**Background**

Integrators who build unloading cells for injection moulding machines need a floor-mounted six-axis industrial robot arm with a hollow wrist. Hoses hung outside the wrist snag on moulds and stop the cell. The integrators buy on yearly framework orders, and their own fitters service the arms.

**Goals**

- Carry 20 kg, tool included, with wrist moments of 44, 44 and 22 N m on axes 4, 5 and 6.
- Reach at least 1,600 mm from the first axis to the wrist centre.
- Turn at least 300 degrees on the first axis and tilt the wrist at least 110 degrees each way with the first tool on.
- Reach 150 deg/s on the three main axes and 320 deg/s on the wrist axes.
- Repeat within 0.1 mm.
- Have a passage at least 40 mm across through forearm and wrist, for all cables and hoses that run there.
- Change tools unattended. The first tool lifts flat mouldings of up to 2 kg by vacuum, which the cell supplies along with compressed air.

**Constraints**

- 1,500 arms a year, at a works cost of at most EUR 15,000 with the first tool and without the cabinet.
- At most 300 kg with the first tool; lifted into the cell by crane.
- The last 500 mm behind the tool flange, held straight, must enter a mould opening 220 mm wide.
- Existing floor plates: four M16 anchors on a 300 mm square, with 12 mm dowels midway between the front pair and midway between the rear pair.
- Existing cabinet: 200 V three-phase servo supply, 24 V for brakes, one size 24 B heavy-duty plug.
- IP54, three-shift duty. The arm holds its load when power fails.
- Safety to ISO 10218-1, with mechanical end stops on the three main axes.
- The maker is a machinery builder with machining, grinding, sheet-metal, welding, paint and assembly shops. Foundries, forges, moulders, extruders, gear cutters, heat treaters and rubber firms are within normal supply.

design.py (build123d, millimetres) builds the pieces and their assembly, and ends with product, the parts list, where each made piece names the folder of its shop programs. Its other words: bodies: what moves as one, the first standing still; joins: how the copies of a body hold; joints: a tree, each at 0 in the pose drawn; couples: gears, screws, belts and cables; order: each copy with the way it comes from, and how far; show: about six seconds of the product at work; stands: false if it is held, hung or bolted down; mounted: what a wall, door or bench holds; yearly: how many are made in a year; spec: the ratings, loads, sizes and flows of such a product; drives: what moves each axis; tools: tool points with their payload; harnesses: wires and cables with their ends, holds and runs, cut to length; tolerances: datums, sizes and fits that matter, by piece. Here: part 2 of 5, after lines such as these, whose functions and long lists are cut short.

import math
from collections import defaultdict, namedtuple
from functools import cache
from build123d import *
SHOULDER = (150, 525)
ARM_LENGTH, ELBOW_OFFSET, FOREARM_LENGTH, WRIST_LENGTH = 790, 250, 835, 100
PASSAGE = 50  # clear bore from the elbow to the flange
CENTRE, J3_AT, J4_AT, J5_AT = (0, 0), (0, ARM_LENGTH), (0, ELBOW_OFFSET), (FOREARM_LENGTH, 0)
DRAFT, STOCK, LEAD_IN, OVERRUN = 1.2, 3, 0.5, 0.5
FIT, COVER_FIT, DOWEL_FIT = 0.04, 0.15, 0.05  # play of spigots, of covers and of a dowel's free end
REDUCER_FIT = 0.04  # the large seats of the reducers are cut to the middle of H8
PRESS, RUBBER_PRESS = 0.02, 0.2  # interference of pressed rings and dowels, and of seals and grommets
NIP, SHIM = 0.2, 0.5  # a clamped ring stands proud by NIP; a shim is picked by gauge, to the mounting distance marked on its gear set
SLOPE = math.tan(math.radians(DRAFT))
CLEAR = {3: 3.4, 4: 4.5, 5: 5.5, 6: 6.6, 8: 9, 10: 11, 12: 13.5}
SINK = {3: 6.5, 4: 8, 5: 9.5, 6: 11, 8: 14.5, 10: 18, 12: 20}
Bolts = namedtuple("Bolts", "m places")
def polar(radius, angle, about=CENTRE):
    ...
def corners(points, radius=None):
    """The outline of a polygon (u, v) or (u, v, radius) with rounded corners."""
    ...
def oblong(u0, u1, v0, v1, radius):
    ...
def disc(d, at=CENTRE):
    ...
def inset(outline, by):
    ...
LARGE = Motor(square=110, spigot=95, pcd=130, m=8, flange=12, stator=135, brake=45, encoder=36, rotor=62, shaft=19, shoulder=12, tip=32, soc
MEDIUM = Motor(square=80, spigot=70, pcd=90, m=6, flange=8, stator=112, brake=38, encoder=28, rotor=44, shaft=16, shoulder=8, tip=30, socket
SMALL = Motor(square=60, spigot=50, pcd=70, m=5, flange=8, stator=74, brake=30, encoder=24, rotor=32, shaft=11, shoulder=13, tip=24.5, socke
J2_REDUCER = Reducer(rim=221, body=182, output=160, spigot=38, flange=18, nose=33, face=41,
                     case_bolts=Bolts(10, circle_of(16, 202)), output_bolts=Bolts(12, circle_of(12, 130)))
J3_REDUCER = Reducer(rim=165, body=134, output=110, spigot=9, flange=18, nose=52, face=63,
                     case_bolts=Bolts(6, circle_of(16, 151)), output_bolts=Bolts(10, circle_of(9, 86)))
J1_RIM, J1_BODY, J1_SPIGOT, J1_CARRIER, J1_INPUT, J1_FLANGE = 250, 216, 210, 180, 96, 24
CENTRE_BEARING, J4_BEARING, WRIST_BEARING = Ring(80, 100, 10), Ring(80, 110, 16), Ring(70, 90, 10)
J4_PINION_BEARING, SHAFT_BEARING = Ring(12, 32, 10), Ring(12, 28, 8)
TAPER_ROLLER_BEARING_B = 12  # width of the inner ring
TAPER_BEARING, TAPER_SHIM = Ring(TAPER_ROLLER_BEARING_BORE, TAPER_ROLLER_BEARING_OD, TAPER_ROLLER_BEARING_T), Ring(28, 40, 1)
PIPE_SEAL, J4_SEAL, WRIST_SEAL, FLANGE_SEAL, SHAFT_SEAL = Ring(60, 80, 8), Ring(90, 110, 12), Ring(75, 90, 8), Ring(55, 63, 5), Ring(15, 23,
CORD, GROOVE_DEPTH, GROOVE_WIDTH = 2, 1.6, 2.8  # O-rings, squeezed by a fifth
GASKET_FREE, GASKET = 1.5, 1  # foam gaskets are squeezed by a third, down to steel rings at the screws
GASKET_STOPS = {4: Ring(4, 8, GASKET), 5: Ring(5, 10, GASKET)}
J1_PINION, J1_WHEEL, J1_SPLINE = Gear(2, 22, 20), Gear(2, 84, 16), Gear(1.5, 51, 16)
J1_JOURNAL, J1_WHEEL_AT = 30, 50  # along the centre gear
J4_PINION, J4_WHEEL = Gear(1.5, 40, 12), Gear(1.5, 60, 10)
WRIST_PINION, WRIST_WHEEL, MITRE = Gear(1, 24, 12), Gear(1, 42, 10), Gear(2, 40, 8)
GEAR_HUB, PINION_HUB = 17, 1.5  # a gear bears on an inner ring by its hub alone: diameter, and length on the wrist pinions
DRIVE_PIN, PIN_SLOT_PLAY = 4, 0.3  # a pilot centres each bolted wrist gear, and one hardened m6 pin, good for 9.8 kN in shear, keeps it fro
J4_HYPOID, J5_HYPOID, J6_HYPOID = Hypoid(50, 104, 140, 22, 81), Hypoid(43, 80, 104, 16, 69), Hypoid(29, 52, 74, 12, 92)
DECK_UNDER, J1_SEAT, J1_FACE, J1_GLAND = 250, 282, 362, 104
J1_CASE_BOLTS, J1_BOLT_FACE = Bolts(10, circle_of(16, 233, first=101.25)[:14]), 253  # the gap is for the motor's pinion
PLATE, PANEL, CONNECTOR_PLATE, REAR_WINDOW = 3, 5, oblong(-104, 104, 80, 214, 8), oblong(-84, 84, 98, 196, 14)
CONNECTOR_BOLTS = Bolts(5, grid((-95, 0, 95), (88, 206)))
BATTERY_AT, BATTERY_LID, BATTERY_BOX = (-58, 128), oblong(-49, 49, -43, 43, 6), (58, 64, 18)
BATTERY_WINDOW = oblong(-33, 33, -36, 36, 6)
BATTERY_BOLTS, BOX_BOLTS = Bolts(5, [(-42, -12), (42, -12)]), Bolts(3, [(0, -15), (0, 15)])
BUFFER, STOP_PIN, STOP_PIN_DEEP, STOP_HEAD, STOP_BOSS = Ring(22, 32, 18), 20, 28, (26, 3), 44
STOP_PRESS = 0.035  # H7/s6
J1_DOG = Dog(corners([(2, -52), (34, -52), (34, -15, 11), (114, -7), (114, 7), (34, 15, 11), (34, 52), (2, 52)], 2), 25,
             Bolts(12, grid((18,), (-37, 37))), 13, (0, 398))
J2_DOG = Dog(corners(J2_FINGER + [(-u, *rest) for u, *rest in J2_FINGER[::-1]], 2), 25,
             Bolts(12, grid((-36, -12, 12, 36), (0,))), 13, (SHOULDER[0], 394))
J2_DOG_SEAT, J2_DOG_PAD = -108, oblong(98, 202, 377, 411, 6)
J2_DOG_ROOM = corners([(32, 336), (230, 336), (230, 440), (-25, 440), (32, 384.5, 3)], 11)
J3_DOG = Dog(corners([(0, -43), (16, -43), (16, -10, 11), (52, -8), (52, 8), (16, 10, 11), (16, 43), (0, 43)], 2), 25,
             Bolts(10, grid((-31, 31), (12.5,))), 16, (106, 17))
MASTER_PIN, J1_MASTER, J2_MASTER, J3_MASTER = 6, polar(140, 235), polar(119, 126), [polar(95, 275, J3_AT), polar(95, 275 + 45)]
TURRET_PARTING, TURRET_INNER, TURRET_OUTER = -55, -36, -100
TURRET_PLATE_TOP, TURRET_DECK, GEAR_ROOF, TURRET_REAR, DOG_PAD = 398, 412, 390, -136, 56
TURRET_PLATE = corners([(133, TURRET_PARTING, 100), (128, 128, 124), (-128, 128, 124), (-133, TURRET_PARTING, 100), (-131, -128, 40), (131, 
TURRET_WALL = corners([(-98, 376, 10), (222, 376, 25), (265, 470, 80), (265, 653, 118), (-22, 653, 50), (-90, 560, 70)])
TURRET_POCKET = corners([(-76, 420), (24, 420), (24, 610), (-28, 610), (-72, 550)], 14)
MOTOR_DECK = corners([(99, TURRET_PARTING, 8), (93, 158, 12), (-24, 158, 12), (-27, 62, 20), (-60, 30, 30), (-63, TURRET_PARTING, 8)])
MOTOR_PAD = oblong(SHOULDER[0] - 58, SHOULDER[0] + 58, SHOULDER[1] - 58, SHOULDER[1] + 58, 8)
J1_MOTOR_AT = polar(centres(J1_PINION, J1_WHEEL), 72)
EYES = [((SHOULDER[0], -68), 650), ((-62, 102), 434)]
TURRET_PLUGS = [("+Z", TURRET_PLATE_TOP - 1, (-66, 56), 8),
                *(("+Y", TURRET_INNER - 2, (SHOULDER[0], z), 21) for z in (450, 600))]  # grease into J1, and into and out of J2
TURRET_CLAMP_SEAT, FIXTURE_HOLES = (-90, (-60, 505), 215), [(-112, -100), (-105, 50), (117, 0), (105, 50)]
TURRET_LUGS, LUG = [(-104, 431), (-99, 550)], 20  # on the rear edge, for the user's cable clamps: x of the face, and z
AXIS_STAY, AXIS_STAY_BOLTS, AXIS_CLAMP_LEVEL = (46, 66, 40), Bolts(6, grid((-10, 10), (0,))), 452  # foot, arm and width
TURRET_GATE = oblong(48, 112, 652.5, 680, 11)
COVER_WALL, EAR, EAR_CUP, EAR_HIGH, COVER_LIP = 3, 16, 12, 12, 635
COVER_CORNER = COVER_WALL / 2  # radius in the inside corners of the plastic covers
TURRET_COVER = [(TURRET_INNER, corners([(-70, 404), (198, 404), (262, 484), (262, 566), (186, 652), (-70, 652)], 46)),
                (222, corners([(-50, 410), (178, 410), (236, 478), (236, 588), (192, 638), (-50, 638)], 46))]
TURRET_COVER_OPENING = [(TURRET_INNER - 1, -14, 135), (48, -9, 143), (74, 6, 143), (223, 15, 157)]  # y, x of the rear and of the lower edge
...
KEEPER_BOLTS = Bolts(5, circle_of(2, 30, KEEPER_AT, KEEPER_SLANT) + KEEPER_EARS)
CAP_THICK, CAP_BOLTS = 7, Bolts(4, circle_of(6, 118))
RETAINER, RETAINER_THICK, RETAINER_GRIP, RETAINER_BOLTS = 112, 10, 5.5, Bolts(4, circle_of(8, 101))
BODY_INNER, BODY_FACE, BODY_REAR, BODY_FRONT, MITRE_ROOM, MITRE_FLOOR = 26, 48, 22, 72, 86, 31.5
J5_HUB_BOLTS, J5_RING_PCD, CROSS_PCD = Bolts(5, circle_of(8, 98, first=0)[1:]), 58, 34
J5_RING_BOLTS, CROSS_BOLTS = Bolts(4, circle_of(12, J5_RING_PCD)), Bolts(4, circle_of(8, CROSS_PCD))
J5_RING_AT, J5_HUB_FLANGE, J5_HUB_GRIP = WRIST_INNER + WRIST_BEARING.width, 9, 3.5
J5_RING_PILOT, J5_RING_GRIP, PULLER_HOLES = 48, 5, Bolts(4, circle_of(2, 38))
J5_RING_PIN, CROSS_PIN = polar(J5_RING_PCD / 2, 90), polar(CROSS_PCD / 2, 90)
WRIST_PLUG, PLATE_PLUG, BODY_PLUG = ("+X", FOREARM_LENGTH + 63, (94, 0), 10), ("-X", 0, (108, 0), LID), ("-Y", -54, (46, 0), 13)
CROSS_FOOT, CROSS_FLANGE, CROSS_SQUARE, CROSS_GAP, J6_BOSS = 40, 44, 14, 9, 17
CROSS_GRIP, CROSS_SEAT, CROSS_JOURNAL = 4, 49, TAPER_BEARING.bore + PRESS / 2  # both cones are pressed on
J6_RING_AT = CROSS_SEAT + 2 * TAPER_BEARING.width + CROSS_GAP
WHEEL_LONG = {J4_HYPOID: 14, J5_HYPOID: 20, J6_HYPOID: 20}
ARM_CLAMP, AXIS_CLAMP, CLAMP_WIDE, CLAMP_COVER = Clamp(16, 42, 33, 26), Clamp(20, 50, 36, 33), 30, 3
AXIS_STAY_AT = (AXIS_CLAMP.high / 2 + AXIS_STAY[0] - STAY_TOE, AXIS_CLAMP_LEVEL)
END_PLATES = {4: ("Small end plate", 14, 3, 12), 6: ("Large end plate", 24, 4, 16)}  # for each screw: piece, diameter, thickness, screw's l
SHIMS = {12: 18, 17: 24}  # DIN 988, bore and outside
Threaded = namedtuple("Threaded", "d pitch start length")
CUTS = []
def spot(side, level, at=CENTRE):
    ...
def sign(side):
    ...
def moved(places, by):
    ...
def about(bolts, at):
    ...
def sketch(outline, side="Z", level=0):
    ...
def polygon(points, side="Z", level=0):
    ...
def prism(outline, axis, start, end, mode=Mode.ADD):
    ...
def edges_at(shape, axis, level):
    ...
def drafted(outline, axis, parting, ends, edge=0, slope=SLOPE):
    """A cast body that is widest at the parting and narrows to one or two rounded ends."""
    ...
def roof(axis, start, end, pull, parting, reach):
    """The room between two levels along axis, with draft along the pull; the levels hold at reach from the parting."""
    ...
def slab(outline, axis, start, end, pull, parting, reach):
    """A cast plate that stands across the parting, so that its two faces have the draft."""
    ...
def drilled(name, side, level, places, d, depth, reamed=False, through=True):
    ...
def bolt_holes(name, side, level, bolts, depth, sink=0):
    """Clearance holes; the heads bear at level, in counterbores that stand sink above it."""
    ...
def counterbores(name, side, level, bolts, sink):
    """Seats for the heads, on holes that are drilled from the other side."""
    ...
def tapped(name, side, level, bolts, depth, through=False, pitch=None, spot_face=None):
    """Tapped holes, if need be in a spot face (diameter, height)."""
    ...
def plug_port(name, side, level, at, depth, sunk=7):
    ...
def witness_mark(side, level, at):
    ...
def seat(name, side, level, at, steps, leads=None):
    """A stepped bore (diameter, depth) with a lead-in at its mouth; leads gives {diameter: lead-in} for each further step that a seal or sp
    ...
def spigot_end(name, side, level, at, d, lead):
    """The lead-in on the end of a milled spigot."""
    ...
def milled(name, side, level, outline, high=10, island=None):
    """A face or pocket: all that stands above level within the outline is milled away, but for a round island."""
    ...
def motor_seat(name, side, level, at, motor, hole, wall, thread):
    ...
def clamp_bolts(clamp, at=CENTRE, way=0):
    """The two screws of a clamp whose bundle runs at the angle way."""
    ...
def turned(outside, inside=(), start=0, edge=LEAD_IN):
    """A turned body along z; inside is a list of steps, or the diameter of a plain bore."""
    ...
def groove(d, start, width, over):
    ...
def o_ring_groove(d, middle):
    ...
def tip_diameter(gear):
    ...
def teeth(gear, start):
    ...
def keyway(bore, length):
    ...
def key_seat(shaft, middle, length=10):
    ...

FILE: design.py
def make_centre_gear():
    """Wheel for the J1 motor above, spline for the reducer below"""
    bearing = CENTRE_BEARING
    with BuildPart() as gear:
        turned([(tip_diameter(J1_SPLINE), J1_JOURNAL), (bearing.bore + PRESS, bearing.width), (85, J1_WHEEL_AT - J1_JOURNAL - bearing.width),
                (tip_diameter(J1_WHEEL), J1_WHEEL.width), (85, 2), (bearing.bore + PRESS, bearing.width)], PIPE_SEAL.bore + 3)
        groove(72, J1_SPLINE.width, J1_JOURNAL - J1_SPLINE.width, bearing.bore)
        teeth(J1_WHEEL, J1_WHEEL_AT)
        teeth(J1_SPLINE, 0)
    return gear.part


def spur(gear, bore, hub=None, recess=None):
    """A keyed spur gear; the hub (diameter, length) comes first, and a recess takes the end screw"""
    start = hub[1] if hub else 0
    with BuildPart() as wheel:
        turned([*([hub] if hub else []), (tip_diameter(gear), gear.width)], [(bore, start + gear.width - recess[1]), recess] if recess else bore, edge=0.3)
        keyway(bore, start + gear.width)
        teeth(gear, start)
    return wheel.part


def make_j1_pinion():
    return spur(J1_PINION, LARGE.shaft, hub=(34, 9), recess=(27, 8.5))


def make_j4_motor_pinion():
    return spur(J4_PINION, SMALL.shaft)


def make_j4_wheel():
    return spur(J4_WHEEL, SMALL.shaft, hub=(GEAR_HUB, WHEEL_LONG[J4_HYPOID] - J4_WHEEL.width))


def make_wrist_pinion():
    return spur(WRIST_PINION, SMALL.shaft, hub=(GEAR_HUB, PINION_HUB))


def make_wrist_wheel():
    return spur(WRIST_WHEEL, SMALL.shaft, hub=(GEAR_HUB, WHEEL_LONG[J5_HYPOID] - WRIST_WHEEL.width))


def stop_dog(dog, edgewise=False):
    with BuildPart() as body:
        prism(dog.outline, "Z", 0, dog.thick)
        if edgewise:
            bolt_holes("bolts", "+X", dog.grip, dog.bolts, dog.grip)
        else:
            bolt_holes("bolts", "+Z", dog.grip, dog.bolts, dog.grip, sink=dog.thick - dog.grip)
    return body.part


def make_j1_dog():
    """Its finger reaches down to the base's buffer, which lies below the sweep of the lower arm"""
    return stop_dog(J1_DOG)


def make_j2_dog():
    """A finger at each end stops the lower arm, in front and behind"""
    return stop_dog(J2_DOG)


def make_j3_dog():
    """Stands on the elbow beside the reducer"""
    return stop_dog(J3_DOG, edgewise=True)


def make_stop_pin():
    """Pressed in up to its shoulder; the head keeps the buffer on, and ends its stroke."""
    with BuildPart() as pin:
        turned([(STOP_PIN + STOP_PRESS, STOP_PIN_DEEP), (BUFFER.bore, BUFFER.width), STOP_HEAD], start=-STOP_PIN_DEEP)
    return pin.part


def gasket(outline, windows, bolts):
    with BuildPart() as sheet:
        prism(outline, "Z", 0, GASKET_FREE)
        for window in [*windows, *(disc(GASKET_STOPS[bolts.m].outer + 0.2, at) for at in bolts.places)]:
            prism(window, "Z", 0, GASKET_FREE, Mode.SUBTRACT)
    return sheet.part


def make_connector_gasket():
    return gasket(CONNECTOR_PLATE, [REAR_WINDOW], CONNECTOR_BOLTS)


def make_battery_gasket():
    return gasket(BATTERY_LID, [BATTERY_WINDOW], BATTERY_BOLTS)


# ======== Turret
@cache
def turret_skin():
    with BuildPart() as skin:
        add(drafted(TURRET_WALL, "Y", TURRET_PARTING, [TURRET_OUTER - STOCK, TURRET_INNER], 5))
        add(drafted(MOTOR_PAD, "Y", TURRET_INNER - 1, [TURRET_INNER + STOCK]))
        add(drafted(TURRET_POCKET, "Y", TURRET_INNER + 10, [TURRET_PARTING + 7], 6), mode=Mode.SUBTRACT)
        add(drafted(TURRET_POCKET, "Y", TURRET_OUTER - 10, [TURRET_PARTING - 14], 6), mode=Mode.SUBTRACT)
        add(drafted(disc(J2_REDUCER.body - 2 * STOCK, SHOULDER), "Y", TURRET_OUTER - 10, [TURRET_PARTING - 6], 4), mode=Mode.SUBTRACT)
        add(slab(TURRET_PLATE, "Z", J1_FACE - 2, TURRET_PLATE_TOP, "Y", TURRET_PARTING, 183))
        add(drafted(inset(J2_DOG_ROOM, STOCK), "Y", ARM_INNER, [J2_DOG_SEAT - STOCK], 4), mode=Mode.SUBTRACT)
        add(drafted(J2_DOG_PAD, "Y", TURRET_OUTER + 4, [J2_DOG_SEAT - STOCK]))
        for x, z in TURRET_LUGS:
            add(drafted(oblong(x, x + LUG, z - LUG / 2, z + LUG / 2, 4), "Y", TURRET_PARTING, [TURRET_PARTING - 13, TURRET_PARTING + 13], 2))
        add(drafted(oblong(TURRET_REAR - 5, -100, J1_FACE - 4, TURRET_PLATE_TOP + 3, 5), "Y", TURRET_PARTING, [-DOG_PAD - 8, DOG_PAD]))
        add(slab(MOTOR_DECK, "Z", J1_FACE + 3, TURRET_DECK + 2, "Y", TURRET_PARTING, 212))
        prism(disc(30, EYES[1][0]), "Z", J1_FACE + 8, EYES[1][1] + STOCK)
    return skin.part


@cache
def turret_core():
    """The room of the centre gear"""
    return drafted(disc(J1_SPIGOT - 2 * STOCK), "Z", J1_FACE - 12, [GEAR_ROOF - STOCK], 4)


def make_turret():
    with BuildPart() as turret:
        add(turret_skin())
        add(turret_core(), mode=Mode.SUBTRACT)
        drilled("fixture holes", "+Z", TURRET_PLATE_TOP + 5, FIXTURE_HOLES, CLEAR[6], TURRET_PLATE_TOP + 13 - J1_FACE)
        milled("reducer face", "-Z", J1_FACE, oblong(-175, 175, -170, 170, 42))
        seat("J1 reducer spigot", "-Z", J1_FACE, CENTRE, [(J1_SPIGOT + REDUCER_FIT, GEAR_ROOF - J1_FACE)])
        seat("centre bearing and pipe seal", "-Z", GEAR_ROOF, CENTRE,
             [(CENTRE_BEARING.outer, CENTRE_BEARING.width + 0.3), (92, 11), (PIPE_SEAL.outer, 19), (PIPE_SEAL.bore + 4, 30)], {PIPE_SEAL.outer: 0.8})
        milled("motor deck", "+Z", TURRET_DECK, oblong(-36, 112, 42, 172, 11), 9)
        drilled("J1 mastering hole", "-Z", J1_FACE, [J1_MASTER], MASTER_PIN, TURRET_PLATE_TOP + 4 - J1_FACE, reamed=True)
        motor_seat("J1 motor", "+Z", TURRET_DECK, J1_MOTOR_AT, LARGE, 56, 43, 16)
        tapped("J1 case bolts", "-Z", J1_FACE, J1_CASE_BOLTS, 18.5)
        for at, level in EYES:
            tapped("lifting eye", "+Z", level, Bolts(10, [at]), 20, spot_face=(32, 6))
        milled("J2 reducer face", "-Y", TURRET_OUTER, corners([(-130, 413), (212, 413), (212, 350), (300, 350), (300, 690), (-130, 690)], 11), 5)
        milled("J2 stop face", "-Y", J2_DOG_SEAT, J2_DOG_ROOM, 25)
        seat("J2 reducer spigot", "-Y", TURRET_OUTER, SHOULDER, [(J2_REDUCER.body + REDUCER_FIT, J2_REDUCER.spigot + 4)])
        tapped("J2 case bolts", "-Y", TURRET_OUTER, about(J2_REDUCER.case_bolts, SHOULDER), 20)
        tapped("J2 stop dog", "-Y", J2_DOG_SEAT, about(J2_DOG.bolts, J2_DOG.at), 20)
        drilled("J2 mastering hole", "-Y", TURRET_OUTER, moved([J2_MASTER], SHOULDER), MASTER_PIN, 10, reamed=True, through=False)
        milled("J2 motor face", "+Y", TURRET_INNER, inset(MOTOR_PAD, -6), 5)
        motor_seat("J2 motor", "+Y", TURRET_INNER, SHOULDER, LARGE, 60, 23, 15)
        tapped("cover screws", "+Y", TURRET_INNER, TURRET_COVER_BOLTS, 10)
        tapped("axis stay", "+Y", TURRET_INNER, Bolts(AXIS_STAY_BOLTS.m, [(AXIS_STAY_AT[0], AXIS_STAY_AT[1] + u) for u, _ in AXIS_STAY_BOLTS.places]), 13)
        face, (y, z), way = TURRET_CLAMP_SEAT
        milled("clamp face", "+Y", y - 24, oblong(face - 26, face, z - 35, z + 35, 11), 52)
        tapped("clamp screws", "-X", face, clamp_bolts(ARM_CLAMP, (y, z), way), 11)
        for x, z in TURRET_LUGS:
            tapped("clamp lug", "-X", x, Bolts(6, [(TURRET_PARTING, z)]), 10)
        milled("J1 stop face", "-Z", TURRET_PLATE_TOP + 5, oblong(TURRET_REAR - 26, TURRET_REAR, -DOG_PAD - 22, DOG_PAD + 14, 11), 50)
        milled("gate", "+Y", TURRET_PARTING - 12, TURRET_GATE, 40)
        tapped("J1 stop dog", "-X", TURRET_REAR, Bolts(J1_DOG.bolts.m, [(v, J1_DOG.at[1] - u) for u, v in J1_DOG.bolts.places]), 20)
        for port in TURRET_PLUGS:
            plug_port("grease port", *port)
    return turret.part


def shell_body(rows, edge, wall=0):
    """A cover's body, lofted along y through its rows; with wall, the room inside it."""
    top = rows[-1][0] - wall
    with BuildPart() as body:
        loft([sketch(inset(outline, wall), "Y", min(y, top)) for y, outline in rows], ruled=True)
        fillet(edges_at(body.part, "Y", top), edge - wall)
    return body.part


def round_junction(body, rim):
    """Rounds the corners that the last feature has made with a cover's wall; the rim stays flat."""
    fillet([e for e in body.edges(Select.NEW) if e.center().Y > rim + 0.01], COVER_CORNER)


def ear(at, root, level):
    return drafted([(*at, EAR / 2), (*root, EAR / 2)], "Y", level, [level + EAR_HIGH])


def ears(skin, places, level, roots):
    """Cupped screw ears on a cover's rim, each running in to its root."""
    body, mouth = skin.part, level + EAR_HIGH + COVER_CORNER + 1
    for at, root in zip(places, roots):
        add(ear(at, root, level))
        round_junction(skin, level)
        cup = (drafted([(*at, EAR_CUP / 2), (*root, EAR_CUP / 2)], "Y", mouth, [level + COVER_WALL]) - body).solid()
        add(cup.fillet(COVER_CORNER, [e for e in cup.edges() if e not in edges_at(cup, "Y", mouth)]), mode=Mode.SUBTRACT)


def wells(bolts, ways, floor, top, wall=0, corner=0):
    """Flutes down a cover's side for its screws, each open one way; with wall, what they take from the room inside."""
    radius = (SINK[bolts.m] + 1 + corner) / 2 + wall + (top - floor) * SLOPE
    add([drafted([(*at, radius), (*polar(24, way, at), radius + 3 - corner)], "Y", top + 1, [floor - 2 * wall], corner)
         for at, way in zip(bolts.places, ways)], mode=Mode.SUBTRACT)


Shell = namedtuple("Shell", "skin room notches bolts level")


def moulding(shell):
    with BuildPart() as cover:
        add(shell.skin)
        add([shell.room, *shell.notches], mode=Mode.SUBTRACT)
        bolt_holes("screw holes", "-Y", shell.level, shell.bolts, COVER_WALL + 1)
    return cover.part


@cache
def turret_cover_shell():
    opening = Solid.make_loft([polygon([(-100, 380), (low, 380), (rear, 494 + rear / 4), (rear, 700), (-100, 700)], "Y", y).outer_wire()
                               for y, rear, low in TURRET_COVER_OPENING], ruled=True)
    lip = Solid.make_loft([polygon([(-100, COVER_LIP - y / 40), (rear + COVER_WALL, COVER_LIP - y / 40), (rear + COVER_WALL, 700), (-100, 700)],
                                   "Y", y).outer_wire() for y, rear, _ in TURRET_COVER_OPENING], ruled=True)
    *below, on_lip = TURRET_COVER_BOLTS.places
    lip_ear = ear(on_lip, TURRET_COVER_ROOTS[-1], TURRET_INNER)
    with BuildPart() as skin:
        add(shell_body(TURRET_COVER, 36))
        add(opening, mode=Mode.SUBTRACT)
        add(lip_ear)
        round_junction(skin, TURRET_INNER)
        add(opening - lip - lip_ear, mode=Mode.SUBTRACT)  # this ear hangs below the lip, where its fillet ends
        add(drafted([(*on_lip, EAR_CUP / 2), LIP_CUP_END], "Y", TURRET_INNER + EAR_HIGH + 2, [TURRET_INNER + COVER_WALL], COVER_CORNER), mode=Mode.SUBTRACT)
        ears(skin, below, TURRET_INNER, TURRET_COVER_ROOTS)
    with BuildPart() as room:
        add(shell_body(TURRET_COVER, 36, COVER_WALL) - opening)
        add(lip, mode=Mode.SUBTRACT)
        fillet([e for e in room.edges(Select.NEW) if e.center().Y > TURRET_INNER + 1 and e.center().Z > COVER_LIP - e.center().Y / 40 + 1], COVER_CORNER)
    return Shell(skin.part, room.part, [], TURRET_COVER_BOLTS, TURRET_INNER)


def make_turret_cover():
    return moulding(turret_cover_shell())


# ======== Lower arm
def arm_body(wall=0):
    """The curved box of the arm, flat toward the drives and arched outside; with wall, the room inside."""
    inner = ARM_INNER - 2 - wall
    with BuildPart() as body:
        add(drafted(inset(ARM_OUTLINE, wall), "Y", ARM_PARTING, [ARM_OUTER - 10, inner]))
        crown = Edge.make_spline([Vector(-300, y + wall, z) for y, z in ARM_CROWN])
        back = Wire.make_polygon([crown @ 0, (-300, 0, ARM_CROWN[0][1]), (-300, 0, ARM_CROWN[-1][1]), crown @ 1], close=False)
        extrude(Face(Wire([crown, *back.edges()])), 600, dir=(1, 0, 0), mode=Mode.INTERSECT)
        fillet(body.faces().sort_by(Axis.Y)[0].edges(), 20 - wall)
        fillet(edges_at(body.part, "Y", inner), 13 - wall)
    return body.part


def stop_pad(head, stop):
    """The lobe that runs from a head's face out to the stop pin."""
    return [(*stop, BUFFER.outer / 2 + 3), (*head, 66)]


@cache
def lower_arm_skin():
    with BuildPart() as skin:
        add(arm_body())
        for at, pad, recess, _ in ARM_HEADS:
            add(drafted(disc(pad + 8, at), "Y", ARM_PARTING + 4, [ARM_INNER + STOCK], 3))
            add(drafted(disc(recess + 6, at), "Y", ARM_OUTER - 5, [ARM_FLOOR - STOCK], 5), mode=Mode.SUBTRACT)
        for at in ARM_BOSSES:
            add(drafted(disc(ARM_BOSS, at), "Y", ARM_PARTING + 4, [ARM_INNER], 1))
        add(drafted(ARM_PANEL, "Y", ARM_INNER - 4, [ARM_PANEL_FACE], 1))
        for head, stop, _ in ARM_STOPS.values():
            add(drafted(stop_pad(head, stop), "Y", ARM_INNER - 6, [ARM_INNER + 2], 1))
        for at, well in ARM_WELLS:
            add(drafted(disc(well, at), "Y", ARM_INNER + STOCK, [WELL_FLOOR], 3), mode=Mode.SUBTRACT)
        for at, _ in ARM_CLIPS:
            add(drafted(disc(24, at), "Y", ARM_PARTING - 4, [CLIP_FACE - STOCK], 2))
    return skin.part


@cache
def lower_arm_core():
    """The hollow shank and the holes that carry its core"""
    with BuildPart() as core:
        add(arm_body(ARM_WALL))
        add(drafted(inset(ARM_PANEL, 1), "Y", ARM_INNER - ARM_WALL - 8, [ARM_PANEL_FACE - ARM_WALL]))  # the wall stays even under the raised panel
        prism(disc(600), "Z", 50, ARM_LENGTH - 50, Mode.INTERSECT)
        for at, pad, _, _ in ARM_HEADS:
            prism(disc(pad + 14, at), "Y", ARM_OUTER, ARM_INNER, Mode.SUBTRACT)
        for at in ARM_BOSSES:
            add(drafted(disc(ARM_BOSS, at), "Y", ARM_INNER, [ARM_INNER - 18], 4), mode=Mode.SUBTRACT)
        for head, stop, master in ARM_STOPS.values():
            for at, radius in ((stop, STOP_BOSS / 2 - 2), (master, 9)):
                prism([(*at, radius), (*head, radius)], "Y", ARM_OUTER, ARM_INNER, Mode.SUBTRACT)
        for at, _ in ARM_CLIPS:
            add(drafted(disc(26, at), "Y", CLIP_FACE, [CLIP_FACE + 30], 4), mode=Mode.SUBTRACT)
        for at in CORE_HOLES:
            add(drafted(disc(CORE_HOLE + 2, at), "Y", ARM_OUTER + 55, [ARM_OUTER - 20]))
        add(drafted(disc(CORE_HOLE, CORE_HOLES[0]), "Y", ARM_PARTING, [ARM_INNER + 30]))
    return core.part


def make_lower_arm():
    with BuildPart() as arm:
        add(lower_arm_skin())
        add(lower_arm_core(), mode=Mode.SUBTRACT)
        for axis, (at, pad, recess, reducer), (_, well), gland, holes in zip(("J2", "J3"), ARM_HEADS, ARM_WELLS, ARM_GLANDS, ARM_FIXTURE):
            drilled("fixture holes", "+Y", WELL_FLOOR, holes, CLEAR[6], WELL_FLOOR - ARM_FLOOR + 2 * STOCK)
            tapped("plugs", "-Y", ARM_FLOOR - STOCK, Bolts(ARM_PLUG[0], holes), ARM_PLUG[2] + 2, pitch=ARM_PLUG[1])
            milled(f"{axis} head face", "+Y", ARM_INNER, disc(pad + 30, at), 5)
            seat(f"{axis} reducer spigot", "+Y", ARM_INNER, at, [(reducer.output + REDUCER_FIT, ARM_SEAT), (gland, ARM_SEAT + GROOVE_DEPTH)])
            milled(f"{axis} bolt face", "-Y", ARM_FLOOR, disc(recess - 12, at), 5, island=disc(well, at))
            bolt_holes(f"{axis} reducer bolts", "+Y", ARM_INNER - ARM_SEAT, about(reducer.output_bolts, at), ARM_INNER - 2 - ARM_FLOOR)
        milled("gate", "+Y", ARM_PARTING - 12, ARM_GATE, 30)
        tapped("boss threads", "+Y", ARM_INNER, Bolts(8, ARM_BOSSES), 12)
        for axis, (head, stop, master) in ARM_STOPS.items():
            milled(f"{axis} stop face", "+Y", ARM_INNER, inset(stop_pad(head, stop), -3), 5)
            drilled(f"{axis} stop pin", "+Y", ARM_INNER, [stop], STOP_PIN, 72, reamed=True)
            drilled(f"{axis} mastering hole", "+Y", ARM_INNER, [master], MASTER_PIN, 62, reamed=True)
        for end, (at, _) in zip(("J2", "J3"), ARM_CLIPS):
            milled(f"{end} harness clip", "-Y", CLIP_FACE, disc(26, at), 5)
            tapped(f"{end} harness clip", "-Y", CLIP_FACE, Bolts(6, [at]), 14)
    return arm.part

# ======== Elbow
@cache
def elbow_skin():
    with BuildPart() as skin:
        rim = [(x, ELBOW_OFFSET + r) for x, r in CASE_PROFILE]
        revolve(polygon([(rim[0][0], ELBOW_OFFSET), *rim, (rim[-1][0], ELBOW_OFFSET)], "Y"), Axis(spot("X", 0, J4_AT), (1, 0, 0)))
        fillet(edges_at(skin.part, "X", CASE_PROFILE[2][0]), 60)
        prism(corners([(166, CASE_SIDE + 6), (330, CASE_SIDE + 1), (330, 160), (166, 160)], 6), "Z", 100, 400, Mode.SUBTRACT)
        prism(corners([(266, -66), (330, -64), (330, -160), (266, -160)][::-1], 6), "Z", 100, 400, Mode.SUBTRACT)  # flat for the vise
        add(drafted(oblong(-62, CASE_SIDE + 7, CASE_UNDER - 7, 276, 16), "X", ELBOW_PARTING, [CASE_REAR + 2, CASE_FRONT - 2], 6))
        add(drafted(CASE_PAD, "X", ELBOW_PARTING, [CASE_REAR - 2, CASE_PAD_FRONT], 2))
        add(slab(ELBOW_WEB, "Y", ELBOW_OUTER - 1, ELBOW_INNER + 1, "X", ELBOW_PARTING, 235))
        add(slab(SHELF, "Z", *SHELF_LEVELS, "X", ELBOW_PARTING, 140))
    return skin.part


@cache
def elbow_core():
    """The J4 gear room with its sump"""
    with BuildPart() as core:
        add(drafted(disc(CASE_BORE - 4, J4_AT), "X", ELBOW_PARTING, [CASE_REAR - 45, J4_BEARINGS[0] - STOCK], 5))
        add(drafted(disc(96, J4_AT), "X", ELBOW_PARTING, [CASE_FRONT + 45]))
        add(drafted(oblong(-48, 68, CASE_UNDER + 20, 186, 12), "X", ELBOW_PARTING, [CASE_REAR + 18, CASE_FRONT - 14], 5))
        add(drafted(oblong(-44, 67, CASE_UNDER + 30, 236, 12), "X", ELBOW_PARTING + 10, [CASE_REAR + 22, J4_BEARINGS[0] - 5], 5))
        add(drafted(corners([(62, 270), (62, 326, 20), (30, 352, 40), (-56, 352, 70), (-104, 280, 70), (-96, 200, 30), (-30, 200)], 10),
                    "X", ELBOW_PARTING + 10, [CASE_REAR + 20, 200], 6))
    return core.part


def make_elbow_housing():
    with BuildPart() as elbow:
        add(elbow_skin())
        add(elbow_core(), mode=Mode.SUBTRACT)
        milled("reducer and bracket face", "-Y", ELBOW_OUTER, oblong(-110, 310, -115, 146, 21), 50)
        seat("J3 reducer spigot", "-Y", ELBOW_OUTER, CENTRE, [(J3_REDUCER.body + REDUCER_FIT, J3_REDUCER.spigot + 2)])
        tapped("J3 case bolts", "-Y", ELBOW_OUTER, J3_REDUCER.case_bolts, 14)
        tapped("bracket screws", "-Y", ELBOW_OUTER, BRACKET_BOLTS, 14)
        tapped("J3 stop dog", "-Y", ELBOW_OUTER, Bolts(J3_DOG.bolts.m, [(J3_DOG.at[0], J3_DOG.at[1] + v) for v, _ in J3_DOG.bolts.places]), 22)
        drilled("J3 mastering hole", "-Y", ELBOW_OUTER, J3_MASTER[1:], MASTER_PIN, 10, reamed=True, through=False)
        milled("J3 motor and cover face", "+Y", ELBOW_INNER, oblong(-110, 310, -115, SHELF_LEVELS[0] - 5, 11), 9)
        motor_seat("J3 motor", "+Y", ELBOW_INNER, CENTRE, MEDIUM, 44, 20, 14)
        tapped("J3 cover screws", "+Y", ELBOW_INNER, J3_COVER_BOLTS, 11)
        milled("J4 cover face", "+Y", CASE_SIDE, corners([(112, 92), (340, 80), (340, 350), (169, 350), (169, 240), (141, 148), (112, 148)], 11), 42)
        tapped("J4 cover screws", "+Y", CASE_SIDE, J4_COVER_BOLTS, 6)
        milled("rear face", "-X", CASE_REAR, disc(REAR_COVER + 26, J4_AT), 5)
        seat("rear cover spigot and ring gear room", "-X", CASE_REAR, J4_AT, [(CASE_BORE, 16), (J4_RING_ROOM, J4_RING_ROOM_DEEP)])
        milled("gear room floor", "-X", J4_BEARINGS[0], disc(J4_BEARING.outer + 6, J4_AT), 5)
        seat("rear J4 bearing", "-X", J4_BEARINGS[0], J4_AT, [(J4_BEARING.outer - 2 * PRESS, J4_BEARING.width)])
        tapped("rear cover screws", "-X", CASE_REAR, about(REAR_COVER_BOLTS, J4_AT), 11)
        milled("nose", "+X", CASE_FRONT, disc(170, J4_AT), 5)
        seat("front J4 bearing and seal", "+X", CASE_FRONT, J4_AT, [(J4_BEARING.outer - 2 * PRESS, CASE_FRONT - J4_BEARINGS[1]), (100, 58)])
        witness_mark("+X", CASE_FRONT, polar(HUB_FLANGE / 2 + 3, 90, J4_AT))
        milled("pinion housing face", "-Z", CASE_UNDER, oblong(136, 279, -20, 104, 11), 60)
        seat("pinion housing spigot", "-Z", CASE_UNDER, J4_PINION_AT, [(PINION_GLAND, GROOVE_DEPTH), (PINION_TUBE, PINION_TUBE_HIGH + 3)],
             {PINION_TUBE: LEAD_IN})
        tapped("pinion housing bolts", "-Z", CASE_UNDER, about(PINION_CASE_BOLTS, J4_PINION_AT), 15)
        drilled("J3 cable way", "-Z", SHELF_LEVELS[0] - 5, [SHELF_HOLE], 25, 28)
        tapped("equipment holes", "+Z", SHELF_LEVELS[1] - 2, SHELF_TAPS, 17, through=True, spot_face=(14, 5))
        for at, level in SHELF_EDGE_TAPS:
            tapped("clamp hole", "+Y", level, Bolts(5, [at]), 10, spot_face=(11, 9))
        milled("notch for a tie", "+Z", SHELF_LEVELS[0] - 4, SHELF_NOTCH, 25)
        for port in ELBOW_PLUGS:
            plug_port("oil and grease port", *port)
    return elbow.part


def make_rear_cover():
    with BuildPart() as cover:
        turned([(REAR_COVER, REAR_COVER_THICK), (CASE_BORE - COVER_FIT, 14)], [(84, REAR_COVER_THICK + 2), (J4_SEAL.outer, J4_SEAL.width)], edge=1)
        o_ring_groove(CASE_BORE, REAR_COVER_THICK + 7)
        bolt_holes("screws", "-Z", 5, REAR_COVER_BOLTS, REAR_COVER_THICK - 5, sink=5)
        tapped("liner screws", "-Z", 0, LINER_BOLTS, 7)
    return cover.part


def make_bore_liner():
    with BuildPart() as liner:
        turned([(LINER_RIM, 5), (84 - FIT, 8), (76, 14, PASSAGE + 3), (PASSAGE + 3, 30)], [(LINER_MOUTH, 25, PASSAGE), (PASSAGE, 32)])
        bolt_holes("screws", "-Z", 3, LINER_BOLTS, 2, sink=3)
    return liner.part


@cache
def pinion_housing_skin():
    with BuildPart() as skin:
        add(drafted(PINION_CASE, "Z", -PINION_CASE_ROOF, [-PINION_CASE_DEEP - 2, 2], 2))
        add(drafted(disc(PINION_TUBE + 6), "Z", 0, [PINION_TUBE_HIGH + 2], 2))
        add(drafted(inset(PINION_ROOM, 2), "Z", -PINION_CASE_DEEP - 4, [-PINION_CASE_ROOF - 2], 3), mode=Mode.SUBTRACT)
    return skin.part


def make_pinion_housing():
    """Carries the J4 motor, its spur pair and the hypoid pinion as one unit"""
    bearing = J4_PINION_BEARING
    with BuildPart() as housing:
        add(pinion_housing_skin())
        milled("lid face", "-Z", -PINION_CASE_DEEP, inset(PINION_CASE, -24), 4)
        milled("gear room", "-Z", -PINION_CASE_ROOF, PINION_ROOM, PINION_CASE_DEEP - PINION_CASE_ROOF)
        seat("lower bearing", "-Z", -PINION_CASE_ROOF, CENTRE, [(bearing.outer - PRESS, bearing.width)])
        bolt_holes("mounting bolts", "-Z", -PINION_CASE_DEEP, PINION_CASE_BOLTS, PINION_CASE_DEEP + 2)
        tapped("lid screws", "-Z", -PINION_CASE_DEEP, PINION_LID_BOLTS, 11)
        milled("gate", "+Z", -PINION_CASE_ROOF - 6, PINION_CASE_GATE, 25)
        milled("tube end", "+Z", PINION_TUBE_HIGH, disc(PINION_TUBE + 30), 4)
        milled("spigot and mounting face", "+Z", 0, inset(PINION_CASE, -12), PINION_TUBE_HIGH, island=disc(PINION_TUBE - FIT))
        spigot_end("spigot", "+Z", PINION_TUBE_HIGH, CENTRE, PINION_TUBE - FIT, 1)
        seat("upper bearing", "+Z", PINION_TUBE_HIGH, CENTRE, [(bearing.outer - PRESS, bearing.width), (26, PINION_TUBE_HIGH + 1)])
        motor_seat("J4 motor", "+Z", 0, J4_MOTOR_OFF, SMALL, 30, PINION_CASE_ROOF, 14)
    return housing.part


def flat_piece(outline, thick, *bolt_sets):
    """A piece cut from sheet, with clearance holes."""
    with BuildPart() as piece:
        with BuildSketch():
            add(sketch(outline))
            for bolts in bolt_sets:
                with Locations(bolts.places):
                    Circle(CLEAR[bolts.m] / 2, mode=Mode.SUBTRACT)
        extrude(amount=thick)
    return piece.part


def make_pinion_lid():
    return flat_piece(inset(PINION_CASE, 1.5), PINION_LID, PINION_CASE_BOLTS, PINION_LID_BOLTS)


def end_plate(m):
    """Clamps a gear, and what lies behind it, on the end of its shaft"""
    _, across, thick, _ = END_PLATES[m]
    return flat_piece(disc(across), thick, Bolts(m, [CENTRE]))


def make_small_end_plate():
    return end_plate(4)


def make_large_end_plate():
    return end_plate(6)


def preload_sleeve(bore, outer, length):
    """Takes the end screw's force between two inner rings. Sleeves are graded by length, and a gauge picks the one for the preload"""
    with BuildPart() as sleeve:
        turned([(outer, length)], bore, edge=0.3)
    return sleeve.part


def make_j4_pinion_sleeve():
    return preload_sleeve(12.5, 16.5, PINION_TUBE_HIGH - J4_PINION_BEARING.width)


def make_cross_shaft_sleeve():
    return preload_sleeve(17.2, 22, CROSS_GAP + 2 * (TAPER_BEARING.width - TAPER_ROLLER_BEARING_B))


def make_harness_bracket():
    with BuildPart() as bracket:
        add(flat_piece(BRACKET, BRACKET_THICK, BRACKET_BOLTS, BRACKET_HOLES))
        with BuildSketch():
            with Locations(BRACKET_WINDOW):
                RectangleRounded(20, 20, 2, rotation=25)
        extrude(amount=BRACKET_THICK, mode=Mode.SUBTRACT)
        tapped("clamp screws", "+Z", BRACKET_THICK, clamp_bolts(ARM_CLAMP, *BRACKET_CLAMP), BRACKET_THICK, through=True)
    return bracket.part


@cache
def j3_cover_shell():
    notch = shell_body([(ELBOW_INNER - 1, J3_NOTCH), (SHELF_HOLE[1] + 20, inset(J3_NOTCH, 3))], 2)
    with BuildPart() as skin:
        add(shell_body(J3_COVER, 9))
        ears(skin, J3_COVER_BOLTS.places, ELBOW_INNER, [(-62, 0), (50, -54), (106, 6)])
    return Shell(skin.part, shell_body(J3_COVER, 9, COVER_WALL), [notch], J3_COVER_BOLTS, ELBOW_INNER)


def make_j3_cover():
    return moulding(j3_cover_shell())


@cache
def j4_cover_shell():
    (y, z), r, top = GLAND_AT, GLAND.outer / 2, CASE_SIDE + 26
    porch = oblong(GLAND_FACE - 0.3, GLAND_FACE + 40, z - 16, z + 16, 7)
    notch = Solid.extrude(sketch([(y, z, r), (y - 20, z, r + 20 * SLOPE)], "X", GLAND_FACE - 1), (COVER_WALL + 3, 0, 0))
    with BuildPart() as skin:
        add(shell_body(J4_COVER, 5))
        add(drafted(porch, "Y", CASE_SIDE, [top], COVER_CORNER + COVER_WALL, SHUT_OFF))
        round_junction(skin, CASE_SIDE)
        wells(J4_COVER_BOLTS, J4_FLUTES, CASE_SIDE + COVER_WALL, J4_COVER[-1][0], corner=COVER_CORNER)
    with BuildPart() as room:
        add([shell_body(J4_COVER, 6, COVER_WALL), drafted(inset(porch, COVER_WALL), "Y", CASE_SIDE, [top - COVER_WALL], COVER_CORNER, SHUT_OFF)])
        wells(J4_COVER_BOLTS, J4_FLUTES, CASE_SIDE + COVER_WALL, J4_COVER[-1][0], COVER_WALL, COVER_CORNER)
        round_junction(room, CASE_SIDE)
    return Shell(skin.part, room.part, [notch], J4_COVER_BOLTS, CASE_SIDE)


def make_j4_cover():
    return moulding(j4_cover_shell())


# ======== Forearm
def make_forearm_hub():
    """The hollow J4 shaft; a lock nut on its thread preloads the two bearings"""
    journal, shoulder, length = (x - HUB_REAR for x in (J4_BEARINGS[0] + 1, J4_BEARINGS[1] + J4_BEARING.width, FOREARM_REAR))
    start, crest = journal - HUB_RELIEF - HUB_THREAD, HUB_NUT.bore - 0.1
    with BuildPart() as hub:
        turned([(HUB_PILOT - FIT, start - SHIM), (crest, HUB_THREAD), (crest, HUB_RELIEF, J4_BEARING.bore), (J4_BEARING.bore, shoulder - journal),
                (J4_SEAL.bore, length - shoulder - HUB_THICK), (HUB_FLANGE, HUB_THICK), (HUB_SPIGOT - FIT, 4)], HUB_BORE, start=SHIM, edge=1)
        groove(HUB_PILOT, journal - HUB_RELIEF, HUB_RELIEF, J4_BEARING.bore)
        CUTS.append(Threaded(HUB_NUT.bore, HUB_PITCH, start, HUB_THREAD))
        tapped("ring gear bolts", "-Z", SHIM, J4_RING_BOLTS, 12)
        bolt_holes("forearm bolts", "+Z", length, HUB_BOLTS, HUB_GRIP)
        counterbores("forearm bolts", "-Z", length - HUB_GRIP, HUB_BOLTS, HUB_THICK - HUB_GRIP)
        witness_mark("+Y", HUB_FLANGE / 2, (0, length - HUB_THICK + 4))
    return hub.part


def ring_shim(outer, bore, *bolt_sets):
    """A ring of shim strip, stocked in graded thicknesses"""
    with BuildPart() as shim:
        add(flat_piece(disc(outer), SHIM, *bolt_sets))
        prism(disc(bore), "Z", 0, SHIM, Mode.SUBTRACT)
    return shim.part


def make_j4_ring_shim():
    """Sets the backlash of the ring gear."""
    return ring_shim(HUB_PILOT - 0.5, J4_RING_BORE, J4_RING_BOLTS)


def forearm_section(half, belly, shoulder, radius):
    edge = FOREARM_SIDE + 2
    return [(edge - 4, 4 - half, 4), (edge - 98, 0, 100), (edge - 4, half - 4, 4),
            (shoulder, half - radius, radius), (*CENTRE, belly), (shoulder, radius - half, radius)]


def flowing(rows, count):
    """Rows at even steps, eased from each given row to the next."""
    for x in (rows[0][0] + (rows[-1][0] - rows[0][0]) * k / (count - 1) for k in range(count)):
        a, b = next((a, b) for a, b in zip(rows, rows[1:]) if x <= b[0] + 1e-6)
        t = (x - a[0]) / (b[0] - a[0])
        yield x, [p + (q - p) * t * t * (3 - 2 * t) for p, q in zip(a[1:], b[1:])]


@cache
def forearm_skin():
    with BuildPart() as skin:
        loft([sketch(forearm_section(*row), "X", x) for x, row in flowing(FOREARM_ROWS, 17)])
        add(roof("X", FOREARM_REAR - 2, FOREARM_FRONT + 2, "Z", 0, 70), mode=Mode.INTERSECT)
    return skin.part


@cache
def forearm_core():
    """The room for the wrist motors, and the passage beside it"""
    half = FOREARM_ROOM
    with BuildPart() as core:
        prism([(100, 6 - half, 6), (100, half - 6, 6), (30, half - 20, 20), (*CENTRE, 36), (30, 20 - half, 20)], "X", FOREARM_REAR + 24, FOREARM_FRONT - 22)
        prism(oblong(31.5, 104, -42, half - 0.5, 4), "X", FOREARM_FRONT - 30, FOREARM_FRONT + 30)
        prism(disc(THROUGH_PIPE.outer - 2 * STOCK), "X", FOREARM_REAR - 40, FOREARM_FRONT + 40)
        for way in (-1, 1):
            prism(oblong(TRANSFER_REAR - 2, TRANSFER_REAR + TRANSFER_LONG + 2, *sorted((way * 38, way * 70)), 6),
                  "Y", -40, TRANSFER_FOOT + STOCK, Mode.SUBTRACT)
    return core.part


def make_forearm():
    with BuildPart() as forearm:
        add(forearm_skin())
        add(forearm_core(), mode=Mode.SUBTRACT)
        milled("cover face", "+Y", FOREARM_SIDE, oblong(FOREARM_REAR - 50, FOREARM_FRONT + 50, -112, 112, 42), 6)
        milled("transfer case seat", "+Y", TRANSFER_FOOT,
               oblong(TRANSFER_REAR - 14, TRANSFER_REAR + TRANSFER_LONG + 14, 1 - FOREARM_ROOM, FOREARM_ROOM - 1, 9), 5)
        tapped("transfer case bolts", "+Y", TRANSFER_FOOT, about(TRANSFER_BOLTS, (TRANSFER_REAR, 0)), 14)
        tapped("cover screws", "+Y", FOREARM_SIDE, FOREARM_COVER_BOLTS, 9)
        milled("hub face", "-X", FOREARM_REAR, disc(230), 6)
        seat("hub spigot and pipe seat", "-X", FOREARM_REAR, CENTRE, [(HUB_SPIGOT, 5), (THROUGH_PIPE.outer + COVER_FIT, 26)])
        tapped("hub bolts", "-X", FOREARM_REAR, HUB_BOLTS, 16)
        milled("wrist face", "+X", FOREARM_FRONT, disc(230), 6)
        seat("pipe seat", "+X", FOREARM_FRONT, CENTRE, [(THROUGH_PIPE.outer + COVER_FIT, 24)])
        tapped("wrist bolts", "+X", FOREARM_FRONT, WRIST_BOLTS, 16)
        drilled("dowel holes", "+X", FOREARM_FRONT, WRIST_DOWELS, 5 + DOWEL_FIT, 9, reamed=True, through=False)
    return forearm.part


def make_through_pipe():
    """Walls the passage off from the wrist motors. It is bonded into the forearm's end walls, between the hub and the wrist plate"""
    front = FOREARM_FRONT - OVERRUN
    with BuildPart() as pipe:
        for d, mode in ((THROUGH_PIPE.outer, Mode.ADD), (THROUGH_PIPE.bore, Mode.SUBTRACT)):
            prism(disc(d), "X", front - THROUGH_PIPE.width, front, mode)
        drilled("cable exit", "+Z", THROUGH_PIPE.outer / 2, [(PIPE_EXIT, 0)], EXIT_GROMMET.outer, 8)
    return pipe.part


def forearm_rim(rear, slim=0, front=FOREARM_FRONT + 30):
    half = [(front, 63 - slim, 12), (585, 70 - slim, 300), (rear, 70 - slim, 12)]
    return corners(half + [(x, -z, r) for x, z, r in half[::-1]])


@cache
def forearm_cover_shell():
    level, wall, ways = FOREARM_SIDE + GASKET, COVER_WALL, [math.copysign(90, z) for _, z in FOREARM_COVER_BOLTS.places]
    rows = [(level, forearm_rim(FOREARM_REAR)), (FOREARM_TOP, forearm_rim(FOREARM_REAR + 34, 2.5))]
    with BuildPart() as skin:
        add(shell_body(rows, 7))
        extrude(polygon([(FOREARM_FRONT - END_GAP, level - 1), (760, level - 1), (760, 126), (FOREARM_FRONT - END_GAP - 1, 126)], "Z", -80),
                160, dir=(0, 0, 1), mode=Mode.SUBTRACT)
        wells(FOREARM_COVER_BOLTS, ways, level + wall, FOREARM_TOP)
    with BuildPart() as room:
        add(shell_body(rows, 7, wall))
        wells(FOREARM_COVER_BOLTS, ways, level + wall, FOREARM_TOP, wall)
    return Shell(skin.part, room.part, [], FOREARM_COVER_BOLTS, level)


def make_forearm_cover():
    return moulding(forearm_cover_shell())


def make_cover_gasket():
    return gasket(forearm_rim(FOREARM_REAR), [oblong(FOREARM_REAR + 24, 760, -FOREARM_ROOM, FOREARM_ROOM, 6), oblong(FOREARM_FRONT, 760, -80, 80, 1)],
                  FOREARM_COVER_BOLTS)


def make_end_gasket():
    """Stuck to the wrist plate; the forearm cover's open end presses into it"""
    foot = FOREARM_SIDE + (GASKET + GASKET_FREE) / 2
    half = [(FOREARM_TOP, 62.5, 7), (foot, 65, 1), (foot, 57, 1), (FOREARM_TOP - 8, 54.5, 2)]
    return flat_piece(corners(half + [(y, -z, r) for y, z, r in half[::-1]]), END_GASKET)


def make_transfer_case():
    """Carries the J6 motor and its first spur pair"""
    with BuildPart() as case:
        prism(TRANSFER_CASE, "X", 0, TRANSFER_LONG)
        milled("gear room", "+X", TRANSFER_WALL, [(*SHAFT_AT, 15), (*J6_MOTOR_AT, 16)], TRANSFER_LONG - TRANSFER_WALL)
        counterbores("room for the shaft's screw", "+X", TRANSFER_WALL - TRANSFER_POCKET, Bolts(5, [SHAFT_AT]), TRANSFER_POCKET)
        tapped("lid screws", "+X", TRANSFER_LONG, TRANSFER_LID_BOLTS, 10)
        drilled("dowel holes", "+X", TRANSFER_LONG, TRANSFER_DOWELS, 4 - PRESS, 6, reamed=True, through=False)
        motor_seat("J6 motor", "-X", 0, J6_MOTOR_AT, SMALL, 30, TRANSFER_WALL, 11)
        bolt_holes("mounting bolts", "+Y", TRANSFER_FOOT + TRANSFER_GRIP, TRANSFER_BOLTS, TRANSFER_GRIP, sink=SMALL.square - TRANSFER_GRIP)
        tapped("tie mount", "+Y", TRANSFER_FOOT + SMALL.square, Bolts(5, [TRANSFER_TIE]), 10)
        for port in TRANSFER_PLUGS:
            plug_port("grease port", *port, sunk=None)
    return case.part


def make_transfer_lid():
    """The drive shaft's rear bearing floats in it"""
    with BuildPart() as lid:
        prism(TRANSFER_LID, "X", 0, LID)
        seat("bearing", "+X", LID, SHAFT_AT, [(SHAFT_BEARING.outer, LID + OVERRUN)])
        bolt_holes("screws", "+X", LID - 4, TRANSFER_LID_BOLTS, LID - 4, sink=4)
        drilled("dowel holes", "+X", LID, TRANSFER_DOWELS, 4 + DOWEL_FIT, LID, reamed=True)
        seat("room for the motor's screw", "-X", 0, J6_MOTOR_AT, [(16, 6)])
    return lid.part


def make_drive_shaft():
    """Takes the J6 drive past the J5 motor; it fits either way round"""
    end = [(SMALL.shaft, SMALL.tip - SMALL.shoulder + OVERRUN), (SHAFT_BEARING.bore, SHAFT_BEARING.width - OVERRUN)]
    with BuildPart() as shaft:
        turned([*end, (SHAFT_BAR, SHAFT_LONG - 2 * (SMALL.tip - SHAFT_SHOULDER)), *end[::-1]], edge=0.3)
        for side, level in (("-Z", 0), ("+Z", SHAFT_LONG)):
            key_seat(SMALL.shaft, level - sign(side) * KEY_BACK)
            tapped("end screw", side, level, Bolts(4, [CENTRE]), 10)
    return shaft.part


def make_shaft_guard():
    """Covers the drive shaft, lines the transfer case up with the wrist plate, and stops the shaft moving forward"""
    (bore, outer), spigot = SHAFT_GUARD, SHAFT_BEARING.outer - FIT
    with BuildPart() as guard:
        turned([(spigot, GUARD_RECESS + 1), (outer, SHAFT_LONG - 2 * SMALL.tip - 2), (spigot, SHAFT_SHOULDER - GUARD_PLAY + 1)], bore, -GUARD_RECESS, 0.3)
    return guard.part


# ======== Wrist
def make_wrist_plate():
    """Closes the wrist's gear room and carries the J5 motor."""
    with BuildPart() as plate:
        prism(WRIST_PLATE, "X", 0, LID)
        motor_seat("J5 motor", "-X", 0, J5_MOTOR_AT, SMALL, 30, LID, LID)
        seat("shaft guard and seal", "-X", 0, SHAFT_AT, [(SHAFT_BEARING.outer, GUARD_RECESS), (SHAFT_SEAL.outer, LID + OVERRUN)], {SHAFT_SEAL.outer: 0.4})
        seat("drive shaft bearing", "+X", LID, SHAFT_AT, [(SHAFT_BEARING.outer - PRESS, LID - SHAFT_SHOULDER)])
        seat("passage", "-X", 0, CENTRE, [(PASSAGE + 2, LID + OVERRUN)])
        bolt_holes("wrist bolts", "-X", 0, WRIST_BOLTS, LID)
        bolt_holes("case screws", "-X", 6, PLATE_BOLTS, LID - 6, sink=6)
        drilled("dowel holes", "-X", 0, WRIST_DOWELS, 5 + DOWEL_FIT, LID, reamed=True)
        for at in (J5_PINION_AT, J6_PINION_AT):
            seat("room for a wheel's screw", "+X", LID, at, [(16, 6)])
        plug_port("oil port", *PLATE_PLUG, sunk=None)
    return plate.part


@cache
def wrist_case_skin():
    with BuildPart() as skin:
        add(drafted([(*J5_AT, WRIST_HEAD / 2 + 1), (712, 47, 14), (712, -47, 14)], "Y", WRIST_PARTING, [WRIST_INNER - 2, WRIST_OUTER + 3], 6))
        add(drafted(corners([(WRIST_REAR - 5.5, -66, 4), (GEAR_FLOOR + 9, -66, 9), (GEAR_FLOOR + 9, 66, 9), (WRIST_REAR - 5.5, 66, 4)]),
                    "Y", WRIST_PARTING, [40, WRIST_TOP], 2.5))
        add(slab([(50, -54, 10), (50, 54, 10), (30, 33, 30), (*CENTRE, 45), (30, -33, 30)], "X",
                 WRIST_REAR - 1.5, WRIST_REAR + WRIST_FLANGE + 1, "Y", WRIST_PARTING, 125))
        add(drafted(disc(RING_ROOM - 2 * STOCK, J5_AT), "Y", WRIST_OUTER + 6, [WRIST_PARTING + 4], 4), mode=Mode.SUBTRACT)
    return skin.part


def make_wrist_case():
    with BuildPart() as case:
        add(wrist_case_skin())
        milled("cap face", "+Y", WRIST_OUTER, disc(WRIST_HEAD + 4, J5_AT), 5)
        seat("ring gear room", "+Y", WRIST_OUTER, J5_AT, [(RING_ROOM, WRIST_OUTER - J5_RING_AT - 3)])
        tapped("cap screws", "+Y", WRIST_OUTER, about(CAP_BOLTS, J5_AT), 9)
        milled("retainer face", "-Y", WRIST_INNER + NIP, disc(WRIST_HEAD + 4, J5_AT), 4)
        seat("J5 bearing", "-Y", WRIST_INNER + NIP, J5_AT, [(WRIST_BEARING.outer, WRIST_BEARING.width - NIP), (84, 14)])
        tapped("retainer screws", "-Y", WRIST_INNER + NIP, about(RETAINER_BOLTS, J5_AT), 8)
        milled("plate face", "-X", WRIST_REAR, oblong(-90, 170, -110, 110, 42), 6)
        milled("gear room", "-X", GEAR_FLOOR, [*inset(keeper_outline()[:4], -0.5), (*J5_MOTOR_AT, 16), (*SHAFT_AT, 16)], GEAR_FLOOR - WRIST_REAR)
        for at in (J5_PINION_AT, J6_PINION_AT):
            seat("pinion bearings", "-X", GEAR_FLOOR, at, [(TAPER_BEARING.outer, PINION_SEAT - GEAR_FLOOR)])
        drilled("pinion ways", "-X", PINION_SEAT, [J5_PINION_AT, J6_PINION_AT], 22, 20)
        seat("passage", "-X", WRIST_REAR, CENTRE, [(PASSAGE + 2, WRIST_FLANGE + 5)])
        tapped("keeper screws", "-X", GEAR_FLOOR, KEEPER_BOLTS, 11)
        tapped("plate screws", "-X", WRIST_REAR, PLATE_BOLTS, 12)
        drilled("dowel holes", "-X", WRIST_REAR, WRIST_DOWELS, 5 - PRESS, 9, reamed=True, through=False)
        bolt_holes("wrist bolts", "+X", WRIST_REAR + WRIST_FLANGE, WRIST_BOLTS, WRIST_FLANGE, sink=5)
        plug_port("oil port", *WRIST_PLUG)
    return case.part


def make_wrist_cap():
    with BuildPart() as cap:
        turned([(RING_ROOM - COVER_FIT, 6), (WRIST_HEAD, CAP_THICK - 3), (WRIST_HEAD, 3, WRIST_HEAD - 8)], start=-6)
        o_ring_groove(RING_ROOM, -3)
        bolt_holes("screws", "+Z", CAP_THICK - 4, CAP_BOLTS, CAP_THICK - 4, sink=4)
    return cap.part


def keeper_outline():
    low, high = ((*at, KEEPER.outer / 2) for at in (J6_PINION_AT, J5_PINION_AT))
    return [(*KEEPER_EARS[0], 8), low, high, (*KEEPER_EARS[1], 8), high, low]


def make_bearing_keeper():
    """Seats on the gear room's floor. Under it each wrist pinion has a shim of its own, picked for 0.03 of preload"""
    with BuildPart() as keeper:
        add(flat_piece(keeper_outline(), KEEPER.width, KEEPER_BOLTS))
        for at in (J6_PINION_AT, J5_PINION_AT):
            prism(disc(KEEPER.bore, at), "Z", 0, KEEPER.width, Mode.SUBTRACT)
    return keeper.part


def make_j5_ring_shim():
    """Sets the backlash of the ring gear."""
    return ring_shim(76, J5_RING_PILOT + 0.5, J5_RING_BOLTS, Bolts(DRIVE_PIN, [J5_RING_PIN]))


def make_j5_bearing_shim():
    """Picked by gauge to bring the inner ring level with the hub's face, or 0.01 over, so that the ring gear lies flat on both."""
    return ring_shim(WRIST_SEAL.bore - 0.5, WRIST_BEARING.bore + 0.3)

def make_seal_retainer():
    """Clamps the outer ring of the J5 or J6 bearing and holds its seal"""
    with BuildPart() as retainer:
        turned([(RETAINER, RETAINER_THICK)], [(83, RETAINER_THICK - WRIST_SEAL.width), (WRIST_SEAL.outer, WRIST_SEAL.width)])
        bolt_holes("screws", "+Z", RETAINER_GRIP, RETAINER_BOLTS, RETAINER_GRIP, sink=RETAINER_THICK - RETAINER_GRIP)
        witness_mark("+Y", RETAINER / 2, (0, RETAINER_THICK - 3))
    return retainer.part


def make_j5_hub():
    """The tilting body's journal, with the ring gear's pilot on its end and the cross shaft's bearings inside"""
    cup, face = TAPER_BEARING.outer - PRESS, J5_RING_AT - BODY_FACE
    inside = [(CROSS_FLANGE + 2, CROSS_SEAT - BODY_FACE + 3), (cup, TAPER_BEARING.width), (33, CROSS_GAP),
              (cup, J5_RING_AT + J5_RING_GRIP - J6_RING_AT + TAPER_BEARING.width)]
    with BuildPart() as hub:
        turned([(MITRE_ROOM - FIT, 3), (RETAINER - 2, J5_HUB_FLANGE), (WRIST_SEAL.bore, WRIST_INNER - SHIM - BODY_FACE - J5_HUB_FLANGE),
                (WRIST_BEARING.bore, SHIM + WRIST_BEARING.width), (J5_RING_PILOT - FIT, J5_RING_GRIP)], inside, start=-3)
        bolt_holes("body screws", "+Z", J5_HUB_GRIP, J5_HUB_BOLTS, J5_HUB_GRIP, sink=J5_HUB_FLANGE - J5_HUB_GRIP)
        tapped("ring gear screws", "+Z", face, J5_RING_BOLTS, 10)
        drilled("drive pin", "+Z", face, [J5_RING_PIN], DRIVE_PIN - PRESS, 8, reamed=True, through=False)
        witness_mark("-Y", 1 - RETAINER / 2, (0, 1.8))
    return hub.part


def make_cross_shaft():
    """Passes the J6 drive along the J5 axis; the ring gear is pressed onto its square, and the mitre gear is pinned to its flange"""
    length, shoulder, flat = J6_RING_AT + J6_BOSS - 0.5 - CROSS_FOOT, CROSS_SEAT - SHIM - CROSS_FOOT, (CROSS_SQUARE + PRESS) / 2
    with BuildPart() as shaft:
        turned([(CROSS_FLANGE - FIT, CROSS_GRIP), (SHIMS[TAPER_BEARING.bore], shoulder - CROSS_GRIP), (CROSS_JOURNAL, length - shoulder)])
        bolt_holes("mitre gear screws", "+Z", CROSS_GRIP, CROSS_BOLTS, CROSS_GRIP)
        drilled("drive pin", "-Z", 0, [CROSS_PIN], DRIVE_PIN - PRESS, CROSS_GRIP, reamed=True)
        milled("square", "+Z", length - J6_BOSS, disc(64), J6_BOSS, island=oblong(-flat, flat, -flat, flat, 1))
        tapped("end screw", "+Z", length, Bolts(6, [CENTRE]), 13)
    return shaft.part


@cache
def tilting_body_skin():
    with BuildPart() as skin:
        add(slab(disc(RETAINER), "Y", BODY_INNER + 1, BODY_FACE + 2, "Z", 0, RETAINER / 2))
        add(slab(disc(RETAINER), "X", BODY_REAR + 1, BODY_FRONT + 2, "Z", 0, RETAINER / 2))
        add(drafted(corners([(-8, 29), (25, 29, 4), (25, -8), (62, -8), (62, 47, 36), (-8, 47)], 8), "Z", 0, [-53, 53], 6))
    return skin.part
